# Rack-carrying robot for warehouses

**Who needs it and why**
- A rental firm hires out fleets for peak seasons. The robots bring storage racks to the pickers.
- Units move between sites, get hard use, and are repaired on site by the firm's fitters.

**What it is**
- A low, battery-driven mobile robot that drives under a rack, lifts it, carries it and turns it.

**Targets**
- 1,000 robots a year, middle-priced.
- Lift 1,000 kg through 60 mm in 5 s at most. The rack's centre of mass is up to 1 m above the floor and 70 mm off the middle.
- Carry it at 1.8 m/s, and stop from there within 2.5 m, even when power fails.
- Turn on the spot within a 1,200 mm circle, and give a full rack a quarter turn in 4 s.
- 8 hours of mixed duty per charge: waiting, empty trips, loaded trips.
- At most 210 kg, for the depots' hoists.

**What it must fit**
- Racks up to 1,200 mm square: flat underside 300 mm above the floor, 1,000 mm clear between legs, a printed code under the middle.
- Printed codes on the floor.
- 48 V charging docks with two contacts, 40 mm apart and 98 mm above the floor.

**Surroundings**
- Indoors, 5 to 40 °C, dust, the odd spilled drink. Floors uneven by up to 5 mm over a metre.
- A fenced robot area. ISO 3691-4, with stop functions to performance level d.

**Service**
- Battery changed in 15 minutes, a tyre in an hour, with hand tools.
- If a robot dies under a rack, two people can set the rack down and push the robot away.

**The maker**
- A mid-sized builder of industrial vehicles with machining, sheet metal, welding, plastics, painting and electronics assembly. Suppliers cover castings, forgings, mouldings, extrusions, gears and drives.

**Design reasoning**

**A body that passes the legs and still turns**

The rack fixes the envelope. Its underside is at 300 mm, so I set the load face at 275 mm lowered. The 60 mm lift brings it to 335 mm, which takes the feet 35 mm off the floor.

A plain round body would turn neatly, but it must pass a 1,000 mm gap. At 900 mm across it has a radius of 450 mm. The front casters' axes lie at 280 and 280 mm, or 396 mm out, and their wheels sweep about 90 mm more. They don't fit. So I take a larger circle and cut it by two flats. The robot is 1,064 mm over the bumpers and about 835 mm over the screw heads on its flanks. That leaves some 80 mm to each leg, and it turns within its own length.

**Grip that grows with the rack**

I reckon with 186 kg of robot, so 1,186 kg in all. Accelerating at 0.9 m/s² takes 1,067 N, and rolling about 175 N (1.5% of the weight). At a friction of 0.5 the two drive wheels need about 2.5 kN on the floor. If springs alone pressed them down, that would exceed the empty robot's weight of 1.8 kN and lift it off its casters. Wheels fixed rigidly between casters would lose the floor in a dip.

So each drive wheel shares a rocking beam, a bogie, with a rear caster. The pivot is 215 mm behind the wheel. The trailing caster touches the floor 118 mm behind the pivot, so the wheel takes 118/333, or 35%, of the pivot's load. With a full rack I count on 1.3 kN on each drive wheel, reckoned as if the casters stood under their swivel axes; while they trail it is a little more. A spring of 15 N/mm, shortened by 18 mm, adds 270 N at the beam's nose for empty trips. The swing of 2.5° moves a wheel 9 mm up or down.

The pivots could let the front rear up. With the rack 70 mm aft and its centre 1 m up, the load alone would lift the front at 9.81 × (215 − 70)/(1,000 − 125) = 1.6 m/s². The ramps are set lower, at 0.9 for now.

Each wheel has a 750 W servo and a 16:1 right-angle gearbox. On a 200 mm wheel, 1.8 m/s asks for 2,750 rpm of the motor's 3,000. Acceleration takes 62 Nm a wheel for about two seconds, against 36 Nm rated and 100 Nm peak. Steady travel takes 9 Nm. The beams are S355 plate, laser-cut and welded. The hubs are sand-cast ductile iron with polyurethane tyres cast on.

**Lifting round an open centre**

The rack's code is over the middle and the floor's code under it, so two cameras stand back to back on the axis. That rules out a central ram. Four screws at the corners would leave the centre free, but a self-locking screw loses more than half its work to friction, and a ball screw leaves the rack hanging on a brake. They would also need a synchronising drive.

I choose a crank with a 30 mm throw. Half a turn pulls a rod and two tie bars, which swing two rockers through 44° and raise a frame on four pairs of links. Both ends of the stroke are dead centres, so a standing rack puts no torque on the motor. The rack, deck and frame weigh about 10.2 kN. On 30 mm that is 307 Nm. With friction I allow 360, and the 200:1 gearmotor is rated at 405. At 45° per second the stroke takes 4 s.

A rack 70 mm off centre puts about 5 kN on the worst link pair. The pivots run dry in PTFE-lined bushes. Three 30 mm rods in long plain bushings keep the frame upright. Rubber-metal bushes hold the rods, because the base sags under load and the guides would otherwise bind.

**Turning the rack**

A four-point slewing ring joins frame and deck. A 400 W servo drives it through 30:1 and a pinion of 20 teeth on 120. That gives 1.27 × 180 × 0.85 = 194 Nm, which I rate at 190. A full rack 1.2 m square has an inertia of about 240 kg·m². After 20 Nm of friction, a quarter turn takes 3 s. No wire enters the deck, so it turns without end.

The deck is 12.7 mm aluminium plate with twelve rubber pads. Treated as a cantilever from the ring at radius 183 mm to the pads at 348 mm, it sees 57 MPa, or about 80 with the load off centre. 6061-T6 yields near 275.

**Base and covers**

The base carries everything on some fifty raised seats at different heights. A steel floor as thick as the cast one would add 0.60 m² × 11 mm × 5.2 g/cm³ = 34 kg and break the mass limit. Thinner plate would need all those seats welded on. At 1,000 a year a sand casting in A356 pays for its pattern. It has 2° of draft, flat ribs that feed the low pads as the metal freezes, and seats machined in one set-up.

The shell and the pan under the deck are vacuum-formed ABS, since a metre-wide injection mould is hard to justify at this volume. The small camera well and light lenses are moulded. The pan keeps hands off the linkage and leads spills to two drains through the base. Light brackets are bent sheet. Bearing blocks and the lift gearbox's bracket are milled from plate.

**Power, stops and wires**

The battery is 48 V and 24 Ah. Two dual drives feed the four motors. Stop buttons, bumpers and the scanner's stop outputs reach a bought safety controller on plain tracks, not through the microcontroller. Each motor's leads run in one braid, tied at the motor and at the drive, so every moving loop is held at both ends. Power and signals keep mostly to opposite sides.

Spring brakes act without power: 2 × 3.2 Nm × 16 / 0.1 m = 1,024 N, or 0.86 m/s².

**Building and mending it**

The base takes casters, bogies, rockers and lift drive from above. Then come frame, ring, tray and electronics, then wheels, pan, deck and shell. Battery and scanner go in through the nose, and the two bands come last.

So the nose band is the service hatch. Six screws free it, two the scanner's stand and two the battery, which slides out on rails. For a tyre, both bands and the shell come off. Seven screws then free the wheel, which slides off its spigot and tilts out over the rim.

**Check against the brief**

- Load and stroke: met by calculation, 1,000 kg through 60 mm in 4 s of the 5 allowed. A loaded stop puts an estimated 77 Nm on a guide bushing. The guides keep a raised rack upright and jolts call for a factor of about 2, so each must bear 2 × 77 = 154 Nm. A ball bushing of this size bears about 83, and longer ones would leave no room for the stroke. In a plain bushing 123 mm long, 154 Nm press the PTFE lining with 6 × 154,000/(30 × 123²) = 2 MPa at its ends, and it is bought for 10. Plain ones drag more, and the lift test must show that this stays below (405 − 360)/0.03 m = 1,500 N for all three.
- Speed: met, 2,750 rpm at 1.8 m/s.
- Stop without power: 1.9 m by calculation, plus the brakes' delay, for which the limit of 2.5 m leaves (2.5 − 1.9)/1.8 = 0.3 s. It needs a friction of 0.4, and acceleration needs nearly 0.5. With the rack 70 mm forward, each drive wheel loses about 0.26 kN and these figures rise to 0.5 and 0.6, so the stop is to be tested, on dusty floors too. At the 0.5 I reckon with, the wheels would then spin at 0.9 m/s², so the acceleration ramp with a rack must come down to (2 × 1,040 × 0.5 − 175)/1,186 = 0.7 m/s². Tail first, the rear casters trail toward their pivots and the drive wheels' share falls to 48/263, or 18%, so racks must travel nose first.
- Turning circle: met, 1,064 mm against 1,200. Quarter turn: 3 s by calculation, against 4.
- Eight hours: to be tested. Of 1,150 Wh the electronics take about 400. The rest gives some 1.8 hours of loaded travel at 1.8 m/s and 75% efficiency, so the mix of duty decides.
- Mass: met on estimate. A first estimate was 170 kg; the pieces add up to about 186, under 210.
- Racks and docks: met on size. The contacts are 40 mm apart at 98 mm. Reading the codes is to be tested.
- Floors: the drive wheels' travel covers 5 mm. The chassis rests on two front casters and two pivots, so a twisted floor can unload a front caster. To be tested.
- Heat, cold and dust: to be tested. Spills have the pan.
- ISO 3691-4 and level d: missed as yet, and the rest is to be assessed. The deck's rim passes the shell at 7 mm, a pinch point that no sensor sees. The lift may run only inside the fence, but fitters go in there too. Opening a gate must therefore stop the robots until it is shut and reset from outside, through a level d radio receiver in series with each one's scanner outputs, which adds to the price. In the stop buttons' circuit it would leave every robot waiting for its own reset button, often under a rack. Still to be worked out are the receiver's place and aerial, its wiring between scanner and main board, and how far a robot runs on after a gate opens or the signal is lost. The scanner and the drives' safe stop are specified without a level, and both must be bought to level d. Only a bumper guards the tail, so the highest speed backward must be worked out from its give.
- Battery in 15 minutes, tyre in an hour: to be timed.
- Dead robot: to be tested under a full rack, also from halfway down. A 24 V hand pack frees the wheels' brakes, 100 turns of a key lower the rack once the tail band is off, and about 175 N would push even a loaded robot. Between the dead centres the rack itself drives the lift motor, with up to 307/200 = 1.5 Nm, and with its brake freed would whirl a key that slips from the hand. So no wire from the service socket frees the lift's brake, and the key turns against the brake's 4 Nm; the test must show that the brake still holds a rack afterwards.
- Price: not costed.

Two more points stay open. The rear caster seats' welds need a fatigue test on the first bogie, and the first base casting should be X-rayed under its risers.

The model that follows doesn't yet have the radio receiver for the gates, nor a scanner and drives specified to level d, and this holds up its release.

design.py (build123d, millimetres) builds the pieces and their assembly, and ends with product, the parts list, where each made piece names the folder of its shop programs. Its other words: bodies: what moves as one, the first standing still; joins: how the copies of a body hold; joints: a tree, each at 0 in the pose drawn; holds_by: the pair that keeps a setting, or hand, or load; stops: copies that meet at the end of a range; loops: pins that close a linkage; couples: gears, screws, belts and cables; rolls: how it runs on the floor; springs: their two ends; order: each copy with the way it comes from, and how far; show: about six seconds of the product at work; along: threaded on before the wire is fixed; carries: the load of its use; yearly: how many are made in a year; spec: the ratings, loads, sizes and flows of such a product; drives: what moves each axis; tools: tool points with their payload; unit: two parts of one bought reducer or screw; harnesses: wires and cables with their ends, holds and runs, cut to length. Part 1 of 5:

FILE: design.py
"""Shelf-lifting warehouse robot for racks of 1,000 kg: two drive wheels on sprung, load-sharing bogies, four casters, a crank lift and a turntable."""

from collections import namedtuple
from functools import cache
from math import acos, asin, atan2, copysign, cos, degrees, hypot, pi, radians, sin, tan

from build123d import *


X, Y, Z = Vector(1, 0, 0), Vector(0, 1, 0), Vector(0, 0, 1)
SIDES = (-1, 1)  # left and right in y; nose and tail in x
MIDDLE = [(0, 0)]

# A pattern of like holes in a face whose normal points out of the piece. kind: "drill", "tap" or "ream".
# sink: a countersink's or lead-in's diameter. counter: a counterbore's diameter and depth.
Holes = namedtuple("Holes", "face at d depth kind blind sink counter", defaults=("drill", False, 0, None))
Slot = namedtuple("Slot", "face at depth")


def polar(r, angle, about=(0, 0)):
    return about[0] + r * cos(radians(angle)), about[1] + r * sin(radians(angle))


def bolt_circle(d, count, start=0):
    return [polar(d / 2, start + 360 * k / count) for k in range(count)]


def corners(a, b, about=(0, 0)):
    return [(about[0] + i * a, about[1] + j * b) for i in SIDES for j in SIDES]


def plan_point(frame, at):
    return tuple((frame * Pos(*at)).position)[:2]


def top(z):
    return Plane.XY.offset(z)


def under(z, at):
    """A face that looks down, and the plan points in it."""
    return Plane((0, 0, z), X, -Z), [(x, -y) for x, y in at]


def seat(d, depth, face, at=MIDDLE):
    """A bored seat with its lead-in."""
    return Holes(face, at, d, depth, sink=d + 2 * LEAD)


def hole_and_slot(depth, face, at):
    """For a pair of dowels: a reamed hole that locates, and a slot that takes up the scatter of their distance."""
    return Holes(face, at[:1], SLIP_D, depth, "ream", True, SLIP_D + 2 * LEAD), Slot(face, at[1], depth)


# ---- Stock and standard parts
THIN, SHEET, BAR_T, PLATE_T, SEAT_T, ARM_T, THICK_T = 1.9, 3.04, 6.35, 7.94, 12.7, 15.88, 19.05
PITCH = {3: 0.5, 4: 0.7, 5: 0.8, 6: 1, 8: 1.25, 10: 1.5}
CLEAR = {3: 3.4, 4: 4.5, 5: 5.5, 6: 6.6, 8: 9, 10: 11}
CAP_HEAD = {3: (5.5, 2.5), 4: (7, 3), 5: (8.5, 4), 6: (10, 5), 8: (13, 6), 10: (16, 8)}  # across, key
BUTTON_HEAD = {3: (5.7, 2), 4: (7.6, 2.5), 5: (9.5, 3), 8: (14, 5)}
SUNK_KEY = {3: 2, 4: 2.5, 8: 5, 10: 6}
CLINCH_HOLE = 5.4  # for M4 clinch nuts
LEAD = 0.5  # lead-in chamfers
PRESS, DOWEL_D = 0.04, 6.01  # interference of bushes and bearing rings; dowels are 6 m6
SLIP_D, DOWEL_SLOT_L = 6.02, 9  # the holes and slots that slip over the slewing ring's dowels
DIAMOND_SHANK_L, DIAMOND_HEAD_L, DIAMOND_D, DIAMOND_LAND, DIAMOND_W = 8, 6, 5.97, 1.5, 5.5  # a diamond pin clocks a piece about its spigot or round dowel

# ---- Body: one circle cut by two flats
BODY_R, HALF_WIDTH, CORNER_R = 514, 415, 20
BELLY_Z, EDGE_Z, SILL_Z, BAND_Z = 25, 28, 53, 179
WALL, SHELL_DRAFT, FLANK_ROUND = 3, 1, 12
SHOULDER_Z, SHOULDER_R, SHOULDER_TURN, CROWN_R = 191, 55, 52, 150
SHOULDER_AT = (BODY_R - SHOULDER_R, SHOULDER_Z)
CROWN_AT = polar(SHOULDER_R - CROWN_R, SHOULDER_TURN, SHOULDER_AT)
SHELL_TOP = CROWN_AT[1] + CROWN_R
OPENING_R, LIP_ROUND = 398, 8
LIP_AT = (OPENING_R + 2.5, SHELL_TOP - LIP_ROUND)
SKIRT_X, SKIRT_ROUND, SKIRT_PLAY, SEAM = 227, 25, 0.2, 0.5
BAND_R, BAND_Y = 513, 412.5
LIGHT_FROM, LIGHT_TO, LIGHT_Z, LIGHT_ROUND = 24.5, 46, 163, 10
LIGHT_ANGLES = [end + s * (LIGHT_FROM + LIGHT_TO) / 2 for end, way in ((180, -1), (0, 1)) for s in (-way, way)]
NOTCH_HALF, NOTCH_Z, NOTCH_ROUND = 10.4, 137, 4
PORT_HALF, PORT_Z, PORT_H = 4.5, 98, 34  # charging window in the tail band
BAND_SCREW_ANGLE, COVER_SCREW_Z, SKIRT_SCREW_X = 18.5, 63, -147
CORNER_SCREW_ANGLE, CORNER_SCREW_X, CORNER_SCREW_Z = 41.5, 290, 79
SHELL_TAB_X, SHELL_TAB_Z = (258, 298), (72.5, 196)
BUTTON_TILT, STOP_ANGLE, BUTTON_ANGLE = 23.5, 25.5, 36
DIMPLE_R, DIMPLE_DEEP, DIMPLE_LEAN, DIMPLE_ROUND, DIMPLE_RIM, FORMED_WALL = 19.5, 5, 55, 8, 10, 3.1
STOP_HOLE, BUTTON_HOLE, STOP_TRAVEL = 22.5, 16.27, 3  # IEC 60947-5-1 panel holes for 22 and 16 mm buttons
RELEASE_ANGLE, SERVICE_ANGLE, RELEASE_Z, TOW_HOLE = -10, -14, 150, 12  # brake release, service socket and towing thread in the tail band
BUMPER_R, BUMPER_Z, BUMPER_H, BUMPER_HALF, BUMPER_TIP = 532, 42, 15, 48, 52.3
CHANNEL_H, CHANNEL_DEEP, CHANNEL_BACK, CHANNEL_WALL, CHANNEL_LIP = 17, 6.5, 2.8, 1.5, 0.6
CHANNEL_SCREW_ANGLES, BUMPER_LEAD_ANGLE, BUMPER_LEAD_D = range(-45, 46, 15), 20, 6
LENS_WALL, LENS_FLANGE_Z, LENS_MARGIN = 2, (148, BAND_Z - 0.2), 8  # lens and board end below the shell, so that a band slides out from under it
LIGHT_BOARD, LIGHT_BOARD_R, LIGHT_BOARD_Z, LIGHT_SCREW_Y, LIGHT_SCREW_Z = (172, 30), 493, 163, 78, 154
LIGHT_BOARD_HOLES = [(s * LIGHT_SCREW_Y, LIGHT_SCREW_Z - LIGHT_BOARD_Z) for s in SIDES]
BOARD_T = 1.6

# ---- Deck
HEIGHT, PAD_T, DECK_T, DECK_R, DECK_ANGLE = 275, 4, 12.7, 391, 8.5
DECK_Z = HEIGHT - PAD_T - DECK_T
PADS, PAD_IN, PAD_OUT, PAD_GAP, PAD_ROUND = 12, 311, 385, 10, 7
RECESS_R, RECESS_DEEP, DECK_BORE_R, DECK_PCD, DECK_EDGE = 121, 6.5, 104, 312, 1
WELL_R, WELL_WALL, WELL_DEEP, WELL_ROUND, WELL_DRAFT, WELL_PCD = 101, 2.5, 39, 38, 4, 226
WINDOW_R, GLASS_D, GLASS_T = 35, 82, 2
DECK_UNDER_EDGE = 3

# ---- Pan under the deck
LONG_SPACER_H, PAN_SPACER_H, LONG_STUD = 150, 45, 8
PAN_R, PAN_RIM_H, PAN_DRAFT, PAN_ROUND = 399, 15, 10, 3
KERB_H, KERB_GAP, KERB_W, KERB_LEAN, KERB_ROUND = 7, 8, 18, 55, 22
DRAINS, DRAIN_D, SUMP_R, SUMP_DEEP, DRAIN_HOLE = [(-119, s * 350) for s in SIDES], 8, 7, 5, 24
REAR_POSTS = [(302, s * 156) for s in SIDES]

# ---- Wheels, casters and bogies
# The chassis stands on its two front casters and on two bogies, each with a drive wheel at its front and a caster at its rear, so that grip grows with the load.
# A spring presses each bogie's nose down with 270 N. A drive wheel carries 0.55 kN empty; with 1,000 kg it carries 1.3 kN, a front caster 2.3 kN and a rear one 2.2 kN.
# The pivots lie far back and high against rearing: with the load's centre 80 aft, the front casters stay down to 1.7 m/s2 if it is 1 m up, and to 1.3 m/s2
# if it is 1 m above the deck. The drives' ramps are 0.9 m/s2, for which the tyres need a grip of 0.4 to 0.5; the spring brakes give 1.07 at most.
# Beyond that the bogies' noses land on elastomer buffers, and the rear casters become the tipping line.
WHEEL_R, WHEEL_W, WHEEL_Y, HUB_R = 100, 50, 350, 88
WHEEL_RATIO, MOTOR_TILT = 16, 20
WHEEL_PCD, WHEEL_SPIGOT, WHEEL_DOWEL_IN = 50, (31.5, 4), 9  # output flange to ISO 9409-1-50-7-M6
FRONT_CASTER, REAR_CASTER = (-280, 280), (298, 263)
CASTER_H, CASTER_WHEEL_D, CASTER_W, CASTER_TRAIL = 128, 100, 68, 35
CASTER_PLATE, CASTER_PLATE_T, CASTER_BOLTS = (100, 80), 6.35, corners(40, 30)  # ISO 22883 top plate, holes 80 x 60
BOGIE_AT, BOGIE_SWING, BOGIE_SPAN = (215, 125), 2.5, 36  # the swing lets a drive wheel follow the floor 9 up and down
WEB_Y, CARRIER_TOP, CARRIER_WINDOW = 304, 157, ((115, 106), 56)
CARRIER_NOSE = [(-35, CARRIER_TOP), (-100, 98), (-100, 61), (-30, 52)]
CARRIER_HEEL, CARRIER_NECK = (180, 60), (247, 110)  # the edge between them clears the swivelling caster by 10
BOGIE_Y = WEB_Y + ARM_T / 2
SPRING_AT, SPRING_SEAT_W, SPRING_TENON, SPRING_SLOT = (-75, 282), 40, (24, 13), (22, 15)
SPRING_WIRE, SPRING_D, SPRING_COILS, SPRING_FREE, SPRING_FITTED = 4, 34, 6.5, 90, 72  # 15 N/mm
POST_D, POST_NECK_D, BUFFER_D, BUFFER_BORE, BUFFER_H = 22.225, 14, 32, 13.5, 16
SPRING_DROP, SPRING_RISE = 13.4, 13  # of the spring seat, down to its buffer and up to the post's shoulder
CASTER_SEAT_L, TENON_W, TENON_PROUD, WELD_PLAY = 104, 24, 8, 0.3
BEVEL, BEVEL_RUN_OUT, BEVEL_GAP = 5, 6, 1  # the caster seat's weld bevels of 45 degrees, the radius in which they end, and its gap to the tenon

# ---- Lift guides
ROD_D, ROD_L, ROD_PLAY = 30, 188, 0.02
BUSHING_D, BUSHING_L, BUSHING_PILOT, BUSHING_FLANGE, BUSHING_FLANGE_T, BUSHING_PCD, BUSHING_COUNTER = 45, 123, 10, 74, 10, 60, (11, 6.1)  # plain, to the outer size of LMIF30LUU
COLLAR_D, COLLAR_BORE, COLLAR_T = BUSHING_D, ROD_D - 0.6, 3
GUIDE_MOUNT, GUIDE_SLEEVE, GUIDE_RECESS = (25, 12), (16, 14), (ROD_D + 4, 3)  # diameter and length of each
SLEEVE_PROUD = (GUIDE_SLEEVE[1] - GUIDE_MOUNT[1]) / 2

# ---- Servo motors and right-angle gearboxes, to their catalogue faces
Servo = namedtuple("Servo", "side length pilot pcd screw shaft reach hand_key", defaults=(0,))
WHEEL_SERVO, TURN_SERVO = Servo(80, 160, 70, 90, 6, 19, 35), Servo(60, 138, 50, 70, 5, 14, 30)
LIFT_SERVO = WHEEL_SERVO._replace(hand_key=6)
LEAD_EXIT, LEAD_TIE, LEAD_RISE = 56, 8, 6  # from a motor's rear end, and over its side
SERVO_FLANGE_T, CLAMP_WALL, CLAMP_SLIT, CLAMP_ACCESS = 8, 11, 1.5, 9.5
Gearbox = namedtuple("Gearbox", "d pilot pcd shaft reach key end_screw knee adapter servo")
WHEEL_BOX = Gearbox(90, 68, 80, 63, 21, None, None, 92, 78, WHEEL_SERVO)
TURN_BOX = Gearbox(78, 50, 66, 16, 36, 5, 5, 82, 62, TURN_SERVO)
SHAFT_SHOULDER = {16: 8}
KEYWAY = {16: 10.3}  # DIN 6885: axis to the keyway's floor in the hub

# ---- Base casting and caster bridges
FLOOR_Z, PAD_Z, LOW_RIB_Z, BOSS_Z, RIB_Z, RIM_Z, SEAT_Z, EAR_Z = 36, 42, 52, 56, 66, 72, 75, 87
RIM_T, RIB_T, RIB_Y, CAST_DRAFT, CAST_ROUND, CAMERA_HOLE = 15, 14, 153, 2, 2.5, 96
FEED_RIB_T, FEED_RIB_Z, BRIDGE_FEED_AT, BRIDGE_FEED_Z = 24, 40, (-160, 334), 50
GIRDER_T, GIRDER_END, BRACKET_RIB_T, BRACKET_RIB_Y, BRACKET_RIB_END = 28, 470, 44, 95, 477
BOGIE_FOOT_X, BOGIE_BLOCK_L, BOGIE_BLOCK_R, BOGIE_BLOCK_FOOT, BOGIE_BLOCK_BOLT = 153, 82, 21, 19, 27
BOGIE_RIB_X, BOGIE_RIB_T, BOGIE_RIB_END, EAR_W = [BOGIE_FOOT_X + s * BOGIE_BLOCK_BOLT for s in SIDES], 20, 249, 18
WHEEL_HOLE, WHEEL_HOLE_Y, CASTER_HOLE = (184, 72), WHEEL_Y + 5, 190  # a wheel has room to slide off its spigot
BRIDGE_SPAN, BRIDGE_END, BRIDGE_W, BRIDGE_BEND, BRIDGE_BOLT, BRIDGE_TURN = 97, 144, 100, 14, (128, 18), 60
BRIDGE_TOP = CASTER_H + PLATE_T
UNIT_BOLT = (55, 42)  # drives, main board and power parts share one pattern

# ---- Lift: a crank swings two parallel rockers from one dead centre to the other
STROKE, ARM_L, LINK_L, CONROD_L, TIE_TAIL, LEVER_LEAN = 60, 80, 115, 100, 45, 15
LUG_X, ARM_Y, LEVER_Y, PIVOT_Z = 150, 86, 126, 100
PIVOT_X = [s * LUG_X + 77 for s in SIDES]
THROW = STROKE / 2
SWING = degrees(asin(THROW / ARM_L))
ARM_ANGLE, LEVER_ANGLE = 180 + SWING, 90 - LEVER_LEAN + SWING
ARM_PINS = [polar(ARM_L, ARM_ANGLE, (x, PIVOT_Z)) for x in PIVOT_X]
LEVER_PINS = [polar(ARM_L, LEVER_ANGLE, (x, PIVOT_Z)) for x in PIVOT_X]
LINK_ANGLE = degrees(acos((LUG_X - ARM_PINS[1][0]) / LINK_L))
LUG_PINS = [polar(LINK_L, LINK_ANGLE, p) for p in ARM_PINS]
TAIL_PIN = polar(TIE_TAIL, 0, LEVER_PINS[1])
CRANK_PIN, CRANK_AT = polar(CONROD_L, -LEVER_LEAN, TAIL_PIN), polar(CONROD_L + THROW, -LEVER_LEAN, TAIL_PIN)
PIN_D, PIN_PLAY, BUSH_D, BUSH_L, EYE_R, SIDE_PLAY = 16, 0.04, 18, 15, 18, 0.5
FORK = ARM_T / 2 + SIDE_PLAY + BAR_T  # from an arm's middle to the outer face of its links
CLIP_AT, CLIP_T, CLIP_GROOVE = 2 * FORK + 0.05, 1.3, 12
SHAFT_D, JOURNAL_D, JOURNAL_BUSH_D, JOURNAL_FLANGE_T = 38.1, 25, 28, 1.5
BOGIE_END_PLAY, ROCKER_END_PLAY = 0.1, 0.4  # at each end of a shaft; a rocker's pedestals lean together as the loaded base sags
PEDESTAL_L, PEDESTAL_FOOT, PEDESTAL_R, PEDESTAL_BOLT, PEDESTAL_DOWEL = 116, 16, 24, 37, 51
LUG_L, LUG_FOOT, LUG_BOLT, LUG_COUNTER = 57, 16, 21, (11, 9)
CRANK_Y, CRANK_D, CRANK_T, CRANK_PCD, CRANK_SPIGOT, CRANK_DOWEL_ANGLE = 98, 96, 18, 76, 40, 150
BALL_BORE, BALL_D, BALL_SPHERE, BALL_W, BALL_RING_W = 20, 35, 29, 16, 12  # GE20C
BRACKET_Y, BRACKET_R, BRACKET_BOLTS, BRACKET_DOWEL = 76, 88, (-76, -50, 50, 76), 20
LIFT_PILOT, LIFT_PCD, LIFT_FLANGE_T, LIFT_BOX_L, LIFT_RATIO = 120, 148, 12, 128, 200
CRANK_GUARD_W, CRANK_GUARD_Y, CRANK_GUARD_Z, CRANK_GUARD_BOLTS = 124, 149, (-68, 61, 86), [(s * 16, 78) for s in SIDES]  # hem, roof and flange from the crank's axis
GUIDE_X, GUIDE_Y = 145, 205
GUIDES = [(-GUIDE_X, -GUIDE_Y), (-GUIDE_X, GUIDE_Y), (GUIDE_X, 0)]

# ---- Turntable
MODULE, RING_TEETH, PINION_TEETH, BACKLASH, TURN_RATIO = 3, 120, 20, 0.15, 30
RING_BORE, RING_BALLS, RING_PCD, RING_H, RING_STEP = 212, 276, 240, 25, 5
RING_DOWEL_IN, DECK_DOWEL_IN = 12, 8  # how deep the dowels are pressed into the inner and the outer ring
RING_LAND, FRAME_LAND_D, DECK_LAND_D = 0.5, 280, 372  # both seats of the slewing ring are milled flat to 0.1
RING_Z = DECK_Z + RING_LAND - RING_H - RING_STEP
FRAME_TOP = RING_Z + RING_LAND
FRAME_Z = FRAME_TOP - THICK_T
FRAME_BORE, GUIDE_SOCKET = 200, GUIDE_RECESS[1] - SLEEVE_PROUD
GUIDE_Z = FRAME_Z - COLLAR_T - BUSHING_L + BUSHING_PILOT
FRAME_HALF = [(195, 106), (60, 150), (-92, 150), (-120, 228), (-170, 228), (-197, 106), (-256, 42)]
LUG_DROP = FRAME_Z - LUG_PINS[0][1]
PINION_X = -MODULE * (RING_TEETH + PINION_TEETH) / 2
PINION_HUB_D, PINION_HUB_L, PINION_L, PINION_RECESS_D, PINION_SEAT = 36, 16, 38, 26, 28.5
PINION_GUARD_Y, PINION_GUARD_END, PINION_GUARD_H, PINION_GUARD_BOLT = 40, -184, 21, 14
ZERO_AT, ZERO_BOLTS, ZERO_FACE_Z, ZERO_L = (-215, -152), [(-168, -140), (-168, -164)], 251, 45
ZERO_PLATE_W, ZERO_LEG_X, ZERO_TIE_DROP = 42, -233, 68

# ---- Battery, electronics and sensors
# The nose band is the service hatch: behind it lie the battery's plugs and the fuses, and with the scanner's stand off the battery slides out forward on two rails.
BATTERY_X, BATTERY, BATTERY_GAP, BATTERY_WAY = -351, (182, 296, 123), 3, 300
BATTERY_LUGS, BATTERY_PINS, BATTERY_PIN_D = [(-107, s * 132) for s in SIDES], [(s * 110, 62) for s in SIDES], 10
BATTERY_BOLTS = [(BATTERY_X + x, y) for x, y in BATTERY_LUGS]
RAIL_X, RAIL_L = -395, 190
TRAY_W, TRAY_FOOT, TRAY_FRONT, TRAY_BACK, TRAY_TOP = 280, 26, -452, BATTERY_X + BATTERY[0] / 2 + BATTERY_GAP, PAD_Z + LONG_SPACER_H + SHEET
TRAY_BOLTS, TRAY_POSTS, POST_EAR = [(TRAY_BACK - 17, s * 120) for s in SIDES], [(-340, s * 159) for s in SIDES], (32, 8)
PAN_Z = TRAY_TOP + PAN_SPACER_H
COMPUTER_AT, COMPUTER, COMPUTER_BOLT = (-352, -58), (104, 124, 36), (40, 68)
CONVERTER_AT, CONVERTER, CONVERTER_BOLT = (-352, 70), (74, 64, 30), (44, 22)
SPEAKER_AT, SPEAKER_BOLT = (-84, 120), 26
SCANNER_X, SCANNER_Z, SCANNER_BACK, SCANNER_BOLTS = -474, 108, 25, corners(28, 22, (0, 34))
STAND_X, STAND_W, STAND_FOOT, STAND_TOP, STAND_BOLTS = SCANNER_X + SCANNER_BACK, 236, 42, 177, [(-482, s * 75) for s in SIDES]
SCANNER_W, SCANNER_LAMPS = 116, [(50, 32), (50, 43)]
CAMERA_Z, CAMERA_SPAN, CAMERA_BRIDGE_W, CAMERA_FOOT_BOLT = 150, 62, 64, (20, 90)
CAMERA_EARS, CAMERA_POST, CAMERA_FRONT, RING_LIGHT_D, RING_LIGHT_BORE = [(10, 25), (-10, -25)], 13.5, 34, 72, 22
LIMIT_X, LIMIT_Z, LIMIT_BOLT = -8, (66, 122), 9.5
VANE_X, VANE_W, VANE_Y, VANE_Z, VANE_SET = 12, 20, -75, 64, 3
VANE_BOLTS = [(VANE_X, y) for y in (-112, -134)]
HARNESS_X, HARNESS_Z, HARNESS_Y, HARNESS_W, HARNESS_BOLT_X = 278, 104, 15, 108, 294
HARNESS_STATIONS = [HARNESS_Y + s * 40 for s in SIDES]
HARNESS_BOLTS = [(HARNESS_BOLT_X, y) for y in (*HARNESS_STATIONS, HARNESS_Y)]
STAYS = [Location((x, y, 0), turn) for x, y, turn in ((-192, -130, 0), (-26, -119, -90), (-82, -243, 0), (330, -114, 90))]
STAY_Z, STAY_W, STAY_FOOT = 185, 32, 16
STAY_HOLES = [(s * STAY_W / 4, STAY_FOOT) for s in SIDES]
STAY_BOLTS = [plan_point(stay, p) for stay in STAYS for p in STAY_HOLES]
ARCH_AT, ARCH_SPAN, ARCH_W, ARCH_Z, ARCH_BOLT, ARCH_TIE_Z = (-20, 278), 85, 46, TRAY_TOP, 102, 150
ARCH_POST = (-70, -33)
LANE_X, LANE_Y = [ARCH_AT[0] + s * 68 for s in SIDES], [ARCH_AT[1] + s * 10 for s in SIDES]  # cable ties on the arches
ARCH_BOLTS = corners(ARCH_BOLT, ARCH_AT[1], (ARCH_AT[0], 0))
SAFETY_AT, SAFETY, SAFETY_BOLT = (14, 294), (78, 40, 30), 45
DRIVE_X, DRIVE_Y, DRIVE_Z, DRIVE_CASE, DRIVE_FLANGE_W = 198, 395, 188, (150, 72, 36), 96
DRIVE_FOOT_BOLTS = [(s * 84, 16) for s in SIDES]
RELIEF_X, RELIEF_T, RELIEF_END, RELIEF_TIES = (-68, 20), 2, 110, {"near": (-53, 92, 0), "far": (-53, 103, 0), "supply": (-8, 100, 45)}  # a drive's strain-relief plate, and each tie's place and lean
RESISTOR_AT, RESISTOR, RESISTOR_FLANGE_W, RESISTOR_BOLT = (402, -96), (128, 46, 42), 72, (52, 29.5)
CHARGE_X, CHARGE_BLOCK, CHARGE_BOLT, CONTACT_Y, CONTACT_D, CONTACT_T = 491, (25.4, 100, 44.45), 41, 20, 24, 6
MAIN_BOARD, SPACER_H, UNIT_FLANGE_T, CONTACTOR_D, CONTACT_STEM, CONTACT_THREAD, TRAY_BEND = (150, 100), 12, 3, 50, 40, 20, 4
COVER_NOTCHES = (19, 48), (90, 21)  # for the plugs at the main board's ends and sides
SMA_D, ANTENNAS, ANTENNA_FACE = 6.35, [(s * 40, 0) for s in SIDES], Plane((-COMPUTER[0] / 2, 0, 22), Y, -X)
TIE_SLOT, TIE_MOUNT, MOUNT_R, FLOOR_MOUNT = (7, 3.5), (13, 3.5), 502.5, (415, 0)

# ---- Holes of the made pieces
CASTER_SPOTS = [(x, s * y) for x, y in (FRONT_CASTER, REAR_CASTER) for s in SIDES]
BRIDGES = [Location((*at, 0), 90 - s * BRIDGE_TURN) for at, s in zip(CASTER_SPOTS, SIDES)]
BOGIE_FEET = [(BOGIE_FOOT_X, s * BOGIE_Y + j * BOGIE_SPAN) for s in SIDES for j in SIDES]
SPRING_SPOTS = [(SPRING_AT[0], s * SPRING_AT[1]) for s in SIDES]
SPRING_SEAT_Z = PAD_Z + BUFFER_H + SPRING_DROP
POST_NECK_L, POST_L = (SPRING_SEAT_Z + SEAT_T + above - PAD_Z for above in (SPRING_RISE, SPRING_FITTED))
ARCHES = [Pos(0, -ARCH_AT[1]), Location((2 * ARCH_AT[0], ARCH_AT[1], 0), 180)]
PAN_POSTS = TRAY_POSTS + [plan_point(arch, ARCH_POST) for arch in ARCHES]
DRIVE_BRACKETS = [Location((DRIVE_X, s * DRIVE_Y, 0), 90 + 90 * s) for s in SIDES]
BRACKET_MID = BRACKET_Y + THICK_T / 2


def radial(r, angle, z):
    """The face of the round body at that angle."""
    return Plane((*polar(r, angle), z), Z, (*polar(1, angle), 0))


def skirt(side, inset=0):
    """The leaning face of a skirt at its screw."""
    y = HALF_WIDTH - (COVER_SCREW_Z - SILL_Z) * tan(radians(SHELL_DRAFT))
    out, up = polar(1, SHELL_DRAFT)
    return Plane((SKIRT_SCREW_X, side * y, COVER_SCREW_Z), X, (0, side * out, up)).offset(-inset)


def band_end(x, side, inset=0):
    """A band's flat end at its screw."""
    return Plane((x, side * (BAND_Y - inset), CORNER_SCREW_Z), X, Y * side)


def corner_faces(inset=0, tab=0):
    """At the eight screws by the body's corners; those on the flanks also pass a tab of the shell."""
    return [*(radial(BAND_R - inset, end + s * CORNER_SCREW_ANGLE, CORNER_SCREW_Z) for end in ENDS for s in SIDES),
            *(band_end(x, s, inset + tab) for x, s in corners(CORNER_SCREW_X, 1))]


def shoulder(angle):
    """The shell's face at a button."""
    r, z = polar(CROWN_R, 90 - BUTTON_TILT, CROWN_AT)
    up, out = polar(1, BUTTON_TILT)
    return Plane((*polar(r, angle), z), (*polar(1, angle + 90), 0), (*polar(out, angle), up))


def stop_seat(end):
    return shoulder(end + STOP_ANGLE).offset(-DIMPLE_DEEP)


ENDS = (180, 0)
BAND_SCREW_ANGLES = [end + s * BAND_SCREW_ANGLE for end in ENDS for s in SIDES]
SHELL_HOLES = [*(Holes(face, MIDDLE, d, WALL + 1) for end in ENDS for face, d in ((stop_seat(end), STOP_HOLE), (shoulder(end + BUTTON_ANGLE), BUTTON_HOLE))),
               *(Holes(skirt(s), MIDDLE, CLEAR[5], WALL + 1) for s in SIDES)]
CHANNEL_HOLES = [*(Holes(radial(BODY_R + CHANNEL_BACK, a, 0), MIDDLE, CLEAR[3], CHANNEL_BACK + 1, sink=6.8) for a in CHANNEL_SCREW_ANGLES),
                 Holes(radial(BODY_R + CHANNEL_BACK, BUMPER_LEAD_ANGLE, 0), MIDDLE, BUMPER_LEAD_D, CHANNEL_BACK + 1)]
BOGIE_BOLTS = [(x + s * BOGIE_BLOCK_BOLT, y) for x, y in BOGIE_FEET for s in SIDES]
DRIVE_BRACKET_BOLTS = [plan_point(b, p) for b in DRIVE_BRACKETS for p in DRIVE_FOOT_BOLTS]
SINGLE_PADS = HARNESS_BOLTS + TRAY_BOLTS + ARCH_BOLTS + DRIVE_BRACKET_BOLTS
STAY_PADS = [plan_point(stay, (0, STAY_FOOT)) for stay in STAYS]
RESISTOR_PADS = [(RESISTOR_AT[0] + s * RESISTOR_BOLT[0], RESISTOR_AT[1]) for s in SIDES]
PEDESTAL_DOWELS, PEDESTAL_DIAMONDS = ([(x + s * PEDESTAL_DOWEL, j * RIB_Y) for x in PIVOT_X for j in SIDES] for s in SIDES)
BRACKET_DOWELS, BRACKET_DIAMONDS = ([(CRANK_AT[0] + s * BRACKET_DOWEL, BRACKET_MID)] for s in SIDES)
BASE_DIAMOND_HOLES = [Holes(top(z), at, 6, DIAMOND_SHANK_L, "ream", True) for z, at in ((SEAT_Z, PEDESTAL_DIAMONDS), (BOSS_Z, BRACKET_DIAMONDS))]
BASE_HOLES = [
    Holes(top(BOSS_Z), [plan_point(b, p) for b in BRIDGES for p in corners(*BRIDGE_BOLT)], 8, 21, "tap", True),
    Holes(top(PAD_Z), corners(*CAMERA_FOOT_BOLT) + STAY_BOLTS + SINGLE_PADS, 5, 11.5, "tap", True),
    Holes(top(GUIDE_Z), [polar(BUSHING_PCD / 2, a, g) for g in GUIDES for a in range(45, 360, 90)], 6, 15, "tap", True),
    Holes(top(SEAT_Z), [(CHARGE_X, s * CHARGE_BOLT) for s in SIDES], 5, 13, "tap", True),
    Holes(top(SEAT_Z), [p for x in PIVOT_X for p in corners(PEDESTAL_BOLT, RIB_Y, (x, 0))], 10, 22, "tap", True),
    Holes(top(SEAT_Z), PEDESTAL_DOWELS, 6, 10, "ream", True),
    Holes(top(BOSS_Z), BRACKET_DOWELS + BOGIE_FEET, 6, 10, "ream", True),
    Holes(top(SILL_Z), BATTERY_BOLTS, 5, 11.5, "tap", True),
    *(Holes(top(z), at, 4, 11, "tap", True) for z, at in ((PAD_Z, TRAY_POSTS + corners(*RESISTOR_BOLT, RESISTOR_AT)), (SILL_Z, STAND_BOLTS), (PAN_Z - LONG_SPACER_H, REAR_POSTS))),
    *BASE_DIAMOND_HOLES]
BUSHING_SEATS = seat(BUSHING_D, BUSHING_PILOT + 0.5, top(GUIDE_Z), GUIDES)
BASE_JIG_HOLES = [
    Holes(*under(BELLY_Z, [(CRANK_AT[0] + x, BRACKET_MID) for x in BRACKET_BOLTS]), CLEAR[10], BOSS_Z - BELLY_Z, sink=22.4),
    Holes(*under(BELLY_Z, BOGIE_BOLTS), CLEAR[10], BOSS_Z - BELLY_Z, sink=22.4),
    Holes(*under(BELLY_Z, SPRING_SPOTS), CLEAR[8], PAD_Z - BELLY_Z, sink=18),
    Holes(radial(BAND_R - WALL, 0, COVER_SCREW_Z), MIDDLE, 10, 20, "tap", True),  # for a towing eye
    *(Holes(face, MIDDLE, 4, RIM_T - WALL, "tap") for face in corner_faces(WALL, WALL)),
    *(Holes(radial(BAND_R - WALL, a, COVER_SCREW_Z), MIDDLE, 5, 13.5, "tap", True) for a in BAND_SCREW_ANGLES),
    *(Holes(skirt(s, WALL), MIDDLE, 5, 15, "tap") for s in SIDES),
    *(Holes(radial(BODY_R, end + a, BUMPER_Z), MIDDLE, 3, 6.5, "tap", True) for end in ENDS for a in CHANNEL_SCREW_ANGLES),
    *(Holes(radial(BODY_R, end + BUMPER_LEAD_ANGLE, BUMPER_Z), MIDDLE, BUMPER_LEAD_D, RIM_T + 3) for end in ENDS)]
BRIDGE_HOLES = [Holes(top(BRIDGE_TOP), CASTER_BOLTS, 8, PLATE_T, "tap"), Holes(top(BRIDGE_TOP), corners(*UNIT_BOLT), 4, PLATE_T, "tap"),
                Holes(top(BOSS_Z + PLATE_T), corners(*BRIDGE_BOLT), CLEAR[8], PLATE_T)]
CASTER_SEAT_HOLES = [Holes(top(SEAT_T), CASTER_BOLTS, 8, SEAT_T, "tap")]
AXLE = [(0, WHEEL_R)]
CARRIER_HOLES = [Holes(top(ARM_T), [polar(WHEEL_BOX.pcd / 2, a + MOTOR_TILT, *AXLE) for a in range(45, 360, 90)], CLEAR[6], ARM_T)]
CARRIER_SEATS = [seat(WHEEL_BOX.pilot, ARM_T, top(ARM_T), AXLE), seat(WHEEL_BOX.pilot, ARM_T, *under(0, AXLE))]
ROD_TAP = Holes(top(ROD_L), MIDDLE, 8, 16, "tap", True)
POST_TAPS = [Holes(*under(0, MIDDLE), 8, 16, "tap", True), Holes(top(POST_L), MIDDLE, 8, 24, "tap", True)]
POST_HOLES = [Holes(Plane.YZ.offset(POST_D / 2), [(0, POST_NECK_L + 15)], 5, POST_D)]  # for a bar that holds it while it is screwed on
WHEEL_DOWEL, *WHEEL_BOLTS = bolt_circle(WHEEL_PCD, 8)
HUB_WEB, HUB_BOSS_R, HUB_RIM_R, HUB_BORE, HUB_BOSS = (17, 25), 33, 81, 23, (WEB_Y + WHEEL_BOX.reach - WHEEL_Y + WHEEL_W / 2, 30)
HUB_HOLES = [Holes(top(HUB_WEB[1]), bolt_circle(114, 6, 30), 25, HUB_WEB[1] - HUB_WEB[0]), Holes(top(HUB_BOSS[1]), WHEEL_BOLTS, CLEAR[6], HUB_BOSS[1] - HUB_BOSS[0]),
             Holes(*under(HUB_BOSS[0], [WHEEL_DOWEL]), 6, DIAMOND_SHANK_L, "ream", True)]
PEDESTAL_H = PIVOT_Z - SEAT_Z
PEDESTAL_SIDE, LUG_SIDE = (PEDESTAL_L, PEDESTAL_FOOT, PEDESTAL_H, PEDESTAL_R), (LUG_L, LUG_FOOT, LUG_DROP, EYE_R)
PEDESTAL_SOLE = Plane((0, -PEDESTAL_H, THICK_T / 2), X, -Y)
PEDESTAL_HOLES = [Holes(PEDESTAL_SOLE, [(s * PEDESTAL_BOLT, 0) for s in SIDES], CLEAR[10], PEDESTAL_FOOT),
                  Holes(PEDESTAL_SOLE, [(s * PEDESTAL_DOWEL, 0) for s in SIDES], 6, 11, "ream", True)]
BOGIE_BLOCK_H = BOGIE_AT[1] - BOSS_Z
BOGIE_BLOCK_SOLE = Plane((BOGIE_FOOT_X - BOGIE_AT[0], -BOGIE_BLOCK_H, THICK_T / 2), X, -Y)
BOGIE_BLOCK_HOLES = [Holes(BOGIE_BLOCK_SOLE, [(s * BOGIE_BLOCK_BOLT, 0) for s in SIDES], 10, 22, "tap", True), Holes(BOGIE_BLOCK_SOLE, MIDDLE, 6, 11, "ream", True)]
BOGIE_BLOCK_LEAD_IN = seat(JOURNAL_BUSH_D, THICK_T, *under(0, MIDDLE))
LUG_HOLES = [Holes(Plane((0, -LUG_DROP, ARM_T / 2), X, -Y), [(s * LUG_BOLT, 0) for s in SIDES], 6, 11.5, "tap", True)]
BRACKET_H = CRANK_AT[1] - BOSS_Z
BRACKET_FOOT = Plane((0, -BRACKET_H, THICK_T / 2), X, -Y)
BRACKET_HOLES = [Holes(top(THICK_T), bolt_circle(LIFT_PCD, 6), 10, THICK_T, "tap"), Holes(BRACKET_FOOT, [(x, 0) for x in BRACKET_BOLTS], 10, 22, "tap", True),
                 Holes(*under(0, CRANK_GUARD_BOLTS), 5, 11.5, "tap", True), Holes(BRACKET_FOOT, [(s * BRACKET_DOWEL, 0) for s in SIDES], 6, 11, "ream", True)]
ARM_HOLES = [Holes(top(ARM_T), [(ARM_L, 0)], BUSH_D, ARM_T, "ream", sink=BUSH_D + 2 * LEAD)]
LINK_HOLES = [Holes(top(BAR_T), [(0, 0), (LINK_L, 0)], PIN_D, BAR_T, "ream", sink=PIN_D + 2 * LEAD)]
TIE_HOLES = [Holes(top(BAR_T), [(0, 0), (2 * LUG_X, 0), (2 * LUG_X + TIE_TAIL, 0)], PIN_D, BAR_T, "ream", sink=PIN_D + 2 * LEAD)]
PIN_HEAD, CRANK_SPIGOT_L, M6_COUNTER, M8_COUNTER = (21, 3), 4, (11, 7), (14, 8.5)
PEDESTAL_SEAT, BRACKET_SEAT = seat(JOURNAL_BUSH_D, THICK_T, top(THICK_T)), seat(LIFT_PILOT, THICK_T, top(THICK_T))
LUG_SEAT, CONROD_HOLES = ARM_HOLES[0]._replace(at=MIDDLE), [ARM_HOLES[0]._replace(at=[(CONROD_L, 0)])]
CONROD_SEAT, CONROD_LIP = seat(BALL_D - PRESS, (ARM_T + BALL_RING_W) / 2, top(ARM_T)), Holes(top(ARM_T), MIDDLE, BALL_D - 4, ARM_T)
TURN_SEAT = seat(TURN_BOX.pilot, THICK_T, top(THICK_T), [(PINION_X, 0)])
GUIDE_SEATS = [Holes(*under(0, GUIDES), *GUIDE_RECESS), seat(*GUIDE_MOUNT, *under(GUIDE_RECESS[1], GUIDES))]
CRANK_BOLTS, CRANK_DOWEL = bolt_circle(CRANK_PCD, 6)[1:], polar(CRANK_PCD / 2, CRANK_DOWEL_ANGLE)
CRANK_SHOULDER, CRANK_SHOULDER_D = LEVER_Y - BALL_W / 2 - CRANK_Y, 24
CRANK_TOP, CRANK_PIN_D = CRANK_SHOULDER + BALL_W - 0.2, BALL_BORE - ROD_PLAY
CRANK_HOLES = [Holes(top(CRANK_T), CRANK_BOLTS, CLEAR[8], CRANK_T, counter=M8_COUNTER), Holes(top(CRANK_TOP), [(THROW, 0)], 8, 12, "tap", True)]
CRANK_JIG_HOLES = [Holes(*under(0, [CRANK_DOWEL]), 6, DIAMOND_SHANK_L, "ream", True)]
RING_BOLTS, RING_DOWELS = bolt_circle(RING_PCD, 8, 22.5), bolt_circle(RING_PCD, 2, 45)
DECK_BOLTS, DECK_DOWELS, WELL_BOLTS = bolt_circle(DECK_PCD, 8), bolt_circle(DECK_PCD, 2, 22.5), bolt_circle(WELL_PCD, 4, 45)
TURN_BOLTS = [polar(TURN_BOX.pcd / 2, a, (PINION_X, 0)) for a in range(45, 360, 90)]
LUG_BOLTS = [(x + s * LUG_BOLT, y) for x, y in corners(LUG_X, ARM_Y) for s in SIDES]
FRAME_DOWEL_HOLE, FRAME_SLOT = hole_and_slot(9, top(THICK_T - RING_LAND), RING_DOWELS)
DECK_DOWEL_HOLE, DECK_SLOT = hole_and_slot(7, *under(RING_LAND, DECK_DOWELS))
FRAME_HOLES = [Holes(top(THICK_T - RING_LAND), RING_BOLTS, 8, THICK_T - RING_LAND, "tap"), FRAME_DOWEL_HOLE,
               Holes(top(THICK_T), LUG_BOLTS, CLEAR[6], THICK_T, counter=LUG_COUNTER), Holes(top(THICK_T), TURN_BOLTS, CLEAR[6], THICK_T, counter=M6_COUNTER),
               Holes(top(THICK_T), GUIDES, GUIDE_SLEEVE[0] + 4, THICK_T)]
FRAME_NOSE_TAPS = Holes(Plane((FRAME_HALF[-1][0], 0, THICK_T / 2), Y, -X), [(s * PINION_GUARD_BOLT, 0) for s in SIDES], 5, 11.5, "tap", True)
FRAME_JIG_HOLES = [Holes(top(THICK_T), ZERO_BOLTS, 5, THICK_T, "tap"), Holes(*under(0, VANE_BOLTS), 4, 10, "tap", True), FRAME_NOSE_TAPS]
DECK_HOLES = [Holes(top(DECK_T), DECK_BOLTS, CLEAR[8], DECK_T, sink=18), Holes(top(DECK_T - RECESS_DEEP), WELL_BOLTS, 3, DECK_T - RECESS_DEEP, "tap")]
DECK_JIG_HOLES = [DECK_DOWEL_HOLE, Holes(*under(0, [ZERO_AT]), 5, 7.5, "tap", True)]
STAND_FACE = Plane((STAND_X, 0, 0), Y, X)  # points in it are y and z
TRAY_TOP_NUTS = corners(*COMPUTER_BOLT, COMPUTER_AT) + corners(*CONVERTER_BOLT, CONVERTER_AT)
SPEAKER_BOLTS = corners(SPEAKER_BOLT, SPEAKER_BOLT, SPEAKER_AT)
TRAY_TIES, NOSE_TIES = [(-420, 20), (-420, -125)], [(-440, s * 115) for s in SIDES]
LIMIT_FACE = Plane((0, -CAMERA_SPAN - SHEET, 0), X, -Y)  # points in it are x and z
LIMIT_BOLTS = [(LIMIT_X, z + s * LIMIT_BOLT) for z in LIMIT_Z for s in SIDES]
CAMERA_BRIDGE_HOLES = [Holes(top(CAMERA_Z), corners(*CAMERA_EARS[0]), 3, SHEET, "tap"), Holes(LIMIT_FACE, LIMIT_BOLTS, 3, SHEET, "tap")]
ARCH_HOLES = [Holes(top(ARCH_Z), [(SAFETY_AT[0] + s * SAFETY_BOLT, ARCH_AT[1] - SAFETY_AT[1]) for s in SIDES] + [ARCH_POST], 4, SHEET, "tap")]
STAND_HOLES = [Holes(top(SILL_Z + SHEET), STAND_BOLTS, CLEAR[4], SHEET, sink=9)]
PAN_HOLES = [Holes(top(WALL), PAN_POSTS + REAR_POSTS, CLEAR[5], WALL), Holes(top(WALL - SUMP_DEEP), DRAINS, DRAIN_D, WALL)]
TAIL_PORTS = [(RELEASE_ANGLE, RELEASE_Z, STOP_HOLE), (SERVICE_ANGLE, RELEASE_Z, BUTTON_HOLE), (0, COVER_SCREW_Z, TOW_HOLE)]  # angle, height, diameter
CHARGE_HOLES = [Holes(top(CHARGE_BLOCK[2]), [(0, s * CHARGE_BOLT) for s in SIDES], CLEAR[5], CHARGE_BLOCK[2], counter=(10, 20)),
                Holes(Plane.YZ.offset(CHARGE_BLOCK[0] / 2), [(s * CONTACT_Y, PORT_Z - SEAT_Z) for s in SIDES], 8.2, CHARGE_BLOCK[0]),
                Holes(Plane.YZ.offset(CHARGE_BLOCK[0] / 2), [(0, CHARGE_BLOCK[2] - 6)], CLEAR[5], CHARGE_BLOCK[0])]  # the last takes a cable tie


# ---- Features that many pieces share; each adds to the part that is being built


def block(x0, x1, y0, y1, z0, z1, r=0, mode=Mode.ADD):
    """A box between those faces, its upright edges rounded by r."""
    with BuildSketch(top(z0)) as plan:
        with Locations(((x0 + x1) / 2, (y0 + y1) / 2)):
            RectangleRounded(x1 - x0, y1 - y0, r) if r else Rectangle(x1 - x0, y1 - y0)
    extrude(plan.sketch, z1 - z0, mode=mode)


def slab(length, width, z0, z1, r=0, mode=Mode.ADD):
    block(-length / 2, length / 2, -width / 2, width / 2, z0, z1, r, mode)


def round_bar(d, z0, z1, at=MIDDLE, face=Plane.XY, mode=Mode.ADD):
    with BuildSketch(face.offset(z0)) as plan:
        with Locations(*at):
            Circle(d / 2)
    extrude(plan.sketch, z1 - z0, mode=mode)


def bore(d, z0, z1, at=MIDDLE, face=Plane.XY):
    round_bar(d, z0, z1, at, face, Mode.SUBTRACT)


def hexagon(across, z0, z1, mode=Mode.ADD):
    with BuildSketch(top(z0)) as plan:
        RegularPolygon(across / 2, 6, major_radius=False)
    extrude(plan.sketch, z1 - z0, mode=mode)


def turned(profile, mode=Mode.ADD):
    """A profile of (radius, z) revolved about z."""
    with BuildSketch(Plane.XZ) as half:
        Polygon(*profile, align=None)
    revolve(half.sketch, Axis.Z, mode=mode)


def pilot_hole(holes):
    """Diameter and depth of the drill that goes before a tap or reamer."""
    if holes.kind == "tap":
        return round(holes.d - PITCH[holes.d] + 0.01, 1), holes.depth + holes.blind * 2.5 * PITCH[holes.d]
    if holes.kind == "ream":
        return round(holes.d - (0.2 if holes.d < 13 else 0.5), 1), holes.depth
    return holes.d, holes.depth

def hole_form(holes):
    """The room that one hole of a pattern takes."""
    r, (pilot_d, pilot_depth) = holes.d / 2, pilot_hole(holes)
    mouth = [(holes.sink / 2, 0), (r, r - holes.sink / 2)] if holes.sink else [(r, 0)]
    if holes.counter:
        mouth = [(holes.counter[0] / 2, 0), (holes.counter[0] / 2, -holes.counter[1]), (r, -holes.counter[1])]
    tip = [(pilot_d / 2, -holes.depth), (pilot_d / 2, -pilot_depth)] if pilot_depth > holes.depth else []
    with BuildPart() as form:
        turned([(0, 0), *mouth, (r, -holes.depth), *tip, (0, -pilot_depth)])
    return form.part


def drill(patterns):
    forms = [(holes, hole_form(holes)) for holes in patterns]
    add([holes.face.location * Pos(*p) * form for holes, form in forms for p in holes.at], mode=Mode.SUBTRACT)


def slot_plan(slot):
    """A dowel's slot in its face; it points at the piece's axis, and so at the other dowel."""
    with BuildSketch() as plan:
        with Locations(slot.at):
            SlotOverall(DOWEL_SLOT_L, SLIP_D, degrees(atan2(slot.at[1], slot.at[0])))
    return plan.sketch


def dowel_slot(slot):
    with BuildSketch(slot.face) as plan:
        add(slot_plan(slot))
    extrude(plan.sketch, -slot.depth, mode=Mode.SUBTRACT)


def folded(middle, t, r, width, face=Plane.XZ):
    """Sheet of that width, bent along its middle line with the inside radius r."""
    with BuildSketch(face) as section:
        with BuildLine():
            FilletPolyline(*middle, radius=r + t / 2)
        trace(line_width=t)
    extrude(section.sketch, width / 2, both=True)


def hat(span, end, z0, z1, t, about=0):
    """Middle line of a bridge with two feet: half its inner span, half its length, its feet's underside and its top."""
    half = [(end, z0 + t / 2), (span + t / 2, z0 + t / 2), (span + t / 2, z1 - t / 2)]
    return [(about - x, z) for x, z in half] + [(about + x, z) for x, z in reversed(half)]


def body_plan(r, half_width, corner, z):
    """The circle between two flats."""
    with BuildSketch(top(z)) as plan:
        Circle(r)
        Rectangle(3 * r, 2 * half_width, mode=Mode.INTERSECT)
        fillet([v for v in plan.vertices() if abs(v.Y) > 1], corner)
    return plan.sketch


def gear_outline(teeth, backlash, z):
    """Involute teeth of 20 degrees, one of them on +x."""
    pitch_r = MODULE * teeth / 2
    base_r, root_r, tip_r = pitch_r * cos(radians(20)), pitch_r - 1.25 * MODULE, pitch_r + MODULE
    low_r = max(base_r, root_r)
    involute = lambda r: tan(acos(base_r / r)) - acos(base_r / r)
    half = lambda r: degrees((pi * MODULE / 2 - backlash) / (2 * pitch_r) + involute(pitch_r) - involute(r))
    radii = [low_r + (tip_r - low_r) * f for f in (0, 0.1, 0.3, 0.6, 1)]
    with BuildSketch() as tooth:
        with BuildLine():
            for s in SIDES:
                Spline(*(polar(r, s * half(r)) for r in radii))
            CenterArc((0, 0), tip_r, -half(tip_r), 2 * half(tip_r))
            Polyline(*(polar(r, s * half(low_r)) for r, s in ((low_r, -1), (root_r - 1, -1), (root_r - 1, 1), (low_r, 1))))
        make_face()
    with BuildSketch(top(z)) as plan:
        Circle(root_r)
        with PolarLocations(0, teeth):
            add(tooth.sketch)
    return plan.sketch


# ---- Covers


@cache
def shell_form(inset, foot_z):
    """The shell's outside, or with inset its inside: a turned shoulder between two leaning flanks, sunk round the deck and the stop buttons."""
    start = polar(SHOULDER_R - inset, SHELL_DRAFT, SHOULDER_AT)
    lean = tan(radians(SHELL_DRAFT))
    flank = lambda z: HALF_WIDTH - inset - (z - SILL_Z) * lean
    with BuildPart() as form:
        with BuildSketch(Plane.XZ):
            with BuildLine():
                Polyline((CROWN_AT[0], SHELL_TOP - inset), (0, SHELL_TOP - inset), (0, foot_z), (start[0] + (start[1] - foot_z) * lean, foot_z), start)
                CenterArc(SHOULDER_AT, SHOULDER_R - inset, SHELL_DRAFT, SHOULDER_TURN - SHELL_DRAFT)
                CenterArc(CROWN_AT, CROWN_R - inset, SHOULDER_TURN, 90 - SHOULDER_TURN)
            make_face()
        revolve(axis=Axis.Z)
        with BuildSketch(Plane.YZ):
            Polygon((-flank(0), 0), (flank(0), 0), (flank(HEIGHT), HEIGHT), (-flank(HEIGHT), HEIGHT), align=None)
        extrude(amount=2 * BODY_R, both=True, mode=Mode.INTERSECT)
        flanks = [f for f in form.faces().filter_by(GeomType.PLANE) if abs(f.center().Y) > OPENING_R]
        fillet([e for f in flanks for e in f.edges() if e.center().Z > foot_z + 1], FLANK_ROUND - inset)
        with BuildSketch(Plane.XZ):
            with BuildLine():
                lip = CenterArc(LIP_AT, LIP_ROUND - inset, 95, 80)
                Polyline(lip @ 1, (0, (lip @ 1).Y), (0, HEIGHT), (LIP_AT[0] + 100, HEIGHT), lip @ 0)
            make_face()
        revolve(axis=Axis.Z, mode=Mode.SUBTRACT)
        add([stop_seat(end).location * dimple(inset) for end in ENDS], mode=Mode.SUBTRACT)
        fillet(form.edges(Select.NEW), DIMPLE_RIM - inset)
    return form.part


def dimple(grow):
    """The hollow round a stop button, with z = 0 on its floor; grown by the wall, its underside."""
    r, high = DIMPLE_R + grow * tan(radians(45 - DIMPLE_LEAN / 2)), 3 * DIMPLE_DEEP
    with BuildPart() as hollow:
        with BuildSketch(Plane.XZ) as half:
            Polygon((0, -grow), (r, -grow), (r + high * tan(radians(DIMPLE_LEAN)), high - grow), (0, high - grow), align=None)
            fillet(half.vertices().group_by(Axis.Y)[0].sort_by(Axis.X)[-1], DIMPLE_ROUND + grow)
        revolve(axis=Axis.Z)
    return hollow.part


def band_side(gap):
    """What the tail band takes of the side view."""
    with BuildSketch(Plane.XZ) as side:
        Polygon((SKIRT_X + gap, 0), (2 * BODY_R, 0), (2 * BODY_R, BAND_Z), (SKIRT_X + gap, BAND_Z), align=None)
        fillet(side.vertices().group_by(Axis.X)[0].sort_by(Axis.Y)[-1], SKIRT_ROUND)
    return side.sketch


def make_shell():
    with BuildPart() as part:
        add(shell_form(0, SILL_Z + SKIRT_PLAY))
        add(shell_form(WALL, EDGE_Z), mode=Mode.SUBTRACT)
        bore(2 * OPENING_R, SHOULDER_Z, HEIGHT)
        for end in ENDS:
            extrude(Rot(0, 0, end) * band_side(0), BODY_R, both=True, mode=Mode.SUBTRACT)
        drill(SHELL_HOLES)
    return part.part


def make_shell_tab():
    """Bonded inside the shell's flank. It hangs behind a band's end, whose screw holds both to the base."""
    with BuildPart() as part:
        block(*SHELL_TAB_X, *SHELL_TAB_Z, -WALL / 2, WALL / 2, 3)
        bore(CLEAR[4], -WALL, WALL, [(CORNER_SCREW_X, CORNER_SCREW_Z)])
    return part.part


def band_windows(nose):
    """From and to in degrees, bottom, top and corner radius of each cut-out."""
    lights = [(*sorted((s * LIGHT_FROM, s * LIGHT_TO)), LIGHT_Z, SHOULDER_Z, LIGHT_ROUND) for s in SIDES]
    if nose:
        return [*lights, (-NOTCH_HALF, NOTCH_HALF, NOTCH_Z, SHOULDER_Z, NOTCH_ROUND)]
    return [*lights, (-PORT_HALF, PORT_HALF, PORT_Z - PORT_H / 2, PORT_Z + PORT_H / 2, NOTCH_ROUND)]


def band(nose):
    with BuildPart() as part:
        extrude(body_plan(BAND_R, BAND_Y, CORNER_R, SILL_Z), BAND_Z - SILL_Z)
        extrude(body_plan(BAND_R - WALL, BAND_Y - WALL, CORNER_R - WALL, SILL_Z), BAND_Z - SILL_Z, mode=Mode.SUBTRACT)
        extrude(band_side(SEAM), BODY_R, both=True, mode=Mode.INTERSECT)
        for a0, a1, z0, z1, r in band_windows(nose):
            turn = degrees(r / (BAND_R - WALL / 2))
            for a, way in ((a0 + turn, -1), (a1 - turn, 1)):
                with BuildSketch(radial(BAND_R, a, (z0 + z1) / 2)):
                    SlotOverall(z1 - z0, 2 * r)
                extrude(amount=2 * WALL, both=True, mode=Mode.SUBTRACT)
            with BuildSketch(Plane.XZ.rotated((0, 0, a0 + turn))):
                with Locations((BAND_R, (z0 + z1) / 2)):
                    Rectangle(4 * WALL, z1 - z0)
            revolve(axis=Axis.Z, revolution_arc=a1 - a0 - 2 * turn, mode=Mode.SUBTRACT)
        drill([Holes(radial(BAND_R, s * BAND_SCREW_ANGLE, COVER_SCREW_Z), MIDDLE, CLEAR[5], 2 * WALL) for s in SIDES])
        drill([Holes(face, MIDDLE, CLEAR[4], 2 * WALL) for face in corner_faces() if face.origin.X > 0])
        if not nose:
            drill([Holes(radial(BAND_R, a, z), MIDDLE, d, 2 * WALL) for a, z, d in TAIL_PORTS])
    return part.part


def make_nose_band():
    return band(True)


def make_tail_band():
    return band(False)


def make_light_lens():
    """Faces +x. Its flange is bonded behind the band; two bosses carry the LED board."""
    inner_r = BAND_R - WALL
    half = inner_r * sin(radians(LIGHT_TO - LIGHT_FROM) / 2) - 0.3

    def pane(inset, r0, r1):
        with BuildPart(mode=Mode.PRIVATE) as curved:
            with BuildSketch(Plane.YZ) as front:
                z0, z1 = (LIGHT_Z + 0.3 + inset, LENS_FLANGE_Z[1] - inset) if inset >= 0 else LENS_FLANGE_Z
                Polygon((inset - half, z0), (half - inset, z0), (half - inset, z1), (inset - half, z1), align=None)
                fillet(front.vertices().group_by(Axis.Y)[0], LIGHT_ROUND - max(inset, 0))
            extrude(amount=2 * BODY_R)
            turned([(r0, 0), (r1, 0), (r1, HEIGHT), (r0, HEIGHT)], Mode.INTERSECT)
        return curved.part

    with BuildPart() as part:
        with BuildSketch(Plane.YZ.offset(LIGHT_BOARD_R)):
            with Locations(*((s * LIGHT_SCREW_Y, LIGHT_SCREW_Z) for s in SIDES)):
                Circle(3)
        extrude(amount=10.5, taper=-1)
        add(pane(-LENS_MARGIN, inner_r - LENS_WALL, inner_r))
        add(pane(0, inner_r - 1, BAND_R))
        add(pane(LENS_WALL, inner_r - 2 * LENS_WALL, BAND_R - LENS_WALL), mode=Mode.SUBTRACT)
        split(bisect_by=Plane((LIGHT_BOARD_R, 0, LENS_FLANGE_Z[1]), Y, Z.rotate(Axis.Y, SHELL_DRAFT)), keep=Keep.BOTTOM)  # draft on its top
        bore(2.3, 0, 8.5, [(s * LIGHT_SCREW_Y, LIGHT_SCREW_Z) for s in SIDES], Plane.YZ.offset(LIGHT_BOARD_R))
    return part.part


def channel_section():
    """Outward from the base's edge, and up from the bumper's middle."""
    out, inside = CHANNEL_H / 2, CHANNEL_H / 2 - CHANNEL_WALL
    half = [(0, out), (CHANNEL_DEEP, out), (CHANNEL_DEEP, inside - CHANNEL_LIP), (CHANNEL_DEEP - CHANNEL_WALL, inside - CHANNEL_LIP),
            (CHANNEL_DEEP - CHANNEL_WALL, inside), (CHANNEL_BACK, inside)]
    return [(r, -z) for r, z in half] + half[::-1]


def make_bumper_channel():
    with BuildPart() as part:
        with BuildSketch(Plane.XZ.rotated((0, 0, -BUMPER_HALF))):
            Polygon(*((BODY_R + r, z) for r, z in channel_section()), align=None)
        revolve(axis=Axis.Z, revolution_arc=2 * BUMPER_HALF)
        drill(CHANNEL_HOLES)
    return part.part


def make_bumper_edge():
    """A rubber sensing edge with a barbed foot and tapered end caps."""
    foot, neck = CHANNEL_H / 2 - CHANNEL_WALL, CHANNEL_H / 2 - CHANNEL_WALL - CHANNEL_LIP
    back, lip, front = (BODY_R + r for r in (CHANNEL_BACK, CHANNEL_DEEP - CHANNEL_WALL, CHANNEL_DEEP))

    def nose(angle, r0, r1, h):
        with BuildSketch(Plane.XZ.rotated((0, 0, angle))) as section:
            with BuildLine():
                Polyline((r1 - h / 2, h / 2), (r0, h / 2), (r0, -h / 2), (r1 - h / 2, -h / 2))
                CenterArc((r1 - h / 2, 0), h / 2, -90, 180)
            make_face()
        return section.sketch

    with BuildPart() as part:
        with BuildSketch(Plane.XZ.rotated((0, 0, -BUMPER_HALF))):
            half = [(back, neck - 0.2), (lip, foot), (lip, neck), (front, neck)]
            Polygon(*((r, -z) for r, z in half), *half[::-1], align=None)
        revolve(axis=Axis.Z, revolution_arc=2 * BUMPER_HALF)
        cap = BUMPER_HALF + 0.1
        revolve(nose(-cap, front, BUMPER_R, BUMPER_H), Axis.Z, 2 * cap)
        for s in SIDES:
            loft([nose(s * cap, front, BUMPER_R, BUMPER_H), nose(s * BUMPER_TIP, BODY_R + 0.4, BODY_R + 5, 8)])
    return part.part


# ---- Deck


def make_deck():
    with BuildPart() as part:
        round_bar(2 * DECK_R, 0, DECK_T)
        chamfer(part.edges().sort_by(Axis.Z)[-1], DECK_EDGE)
        chamfer(part.edges().sort_by(Axis.Z)[0], DECK_UNDER_EDGE)
        bore(2 * DECK_BORE_R, 0, DECK_T)
        bore(DECK_LAND_D, 0, RING_LAND)
        drill([seat(2 * RECESS_R, RECESS_DEEP, top(DECK_T))])
        drill(DECK_HOLES + DECK_JIG_HOLES)
        dowel_slot(DECK_SLOT)
        chamfer(part.edges(Select.LAST).group_by(Axis.Z)[0], LEAD)
    return part.part
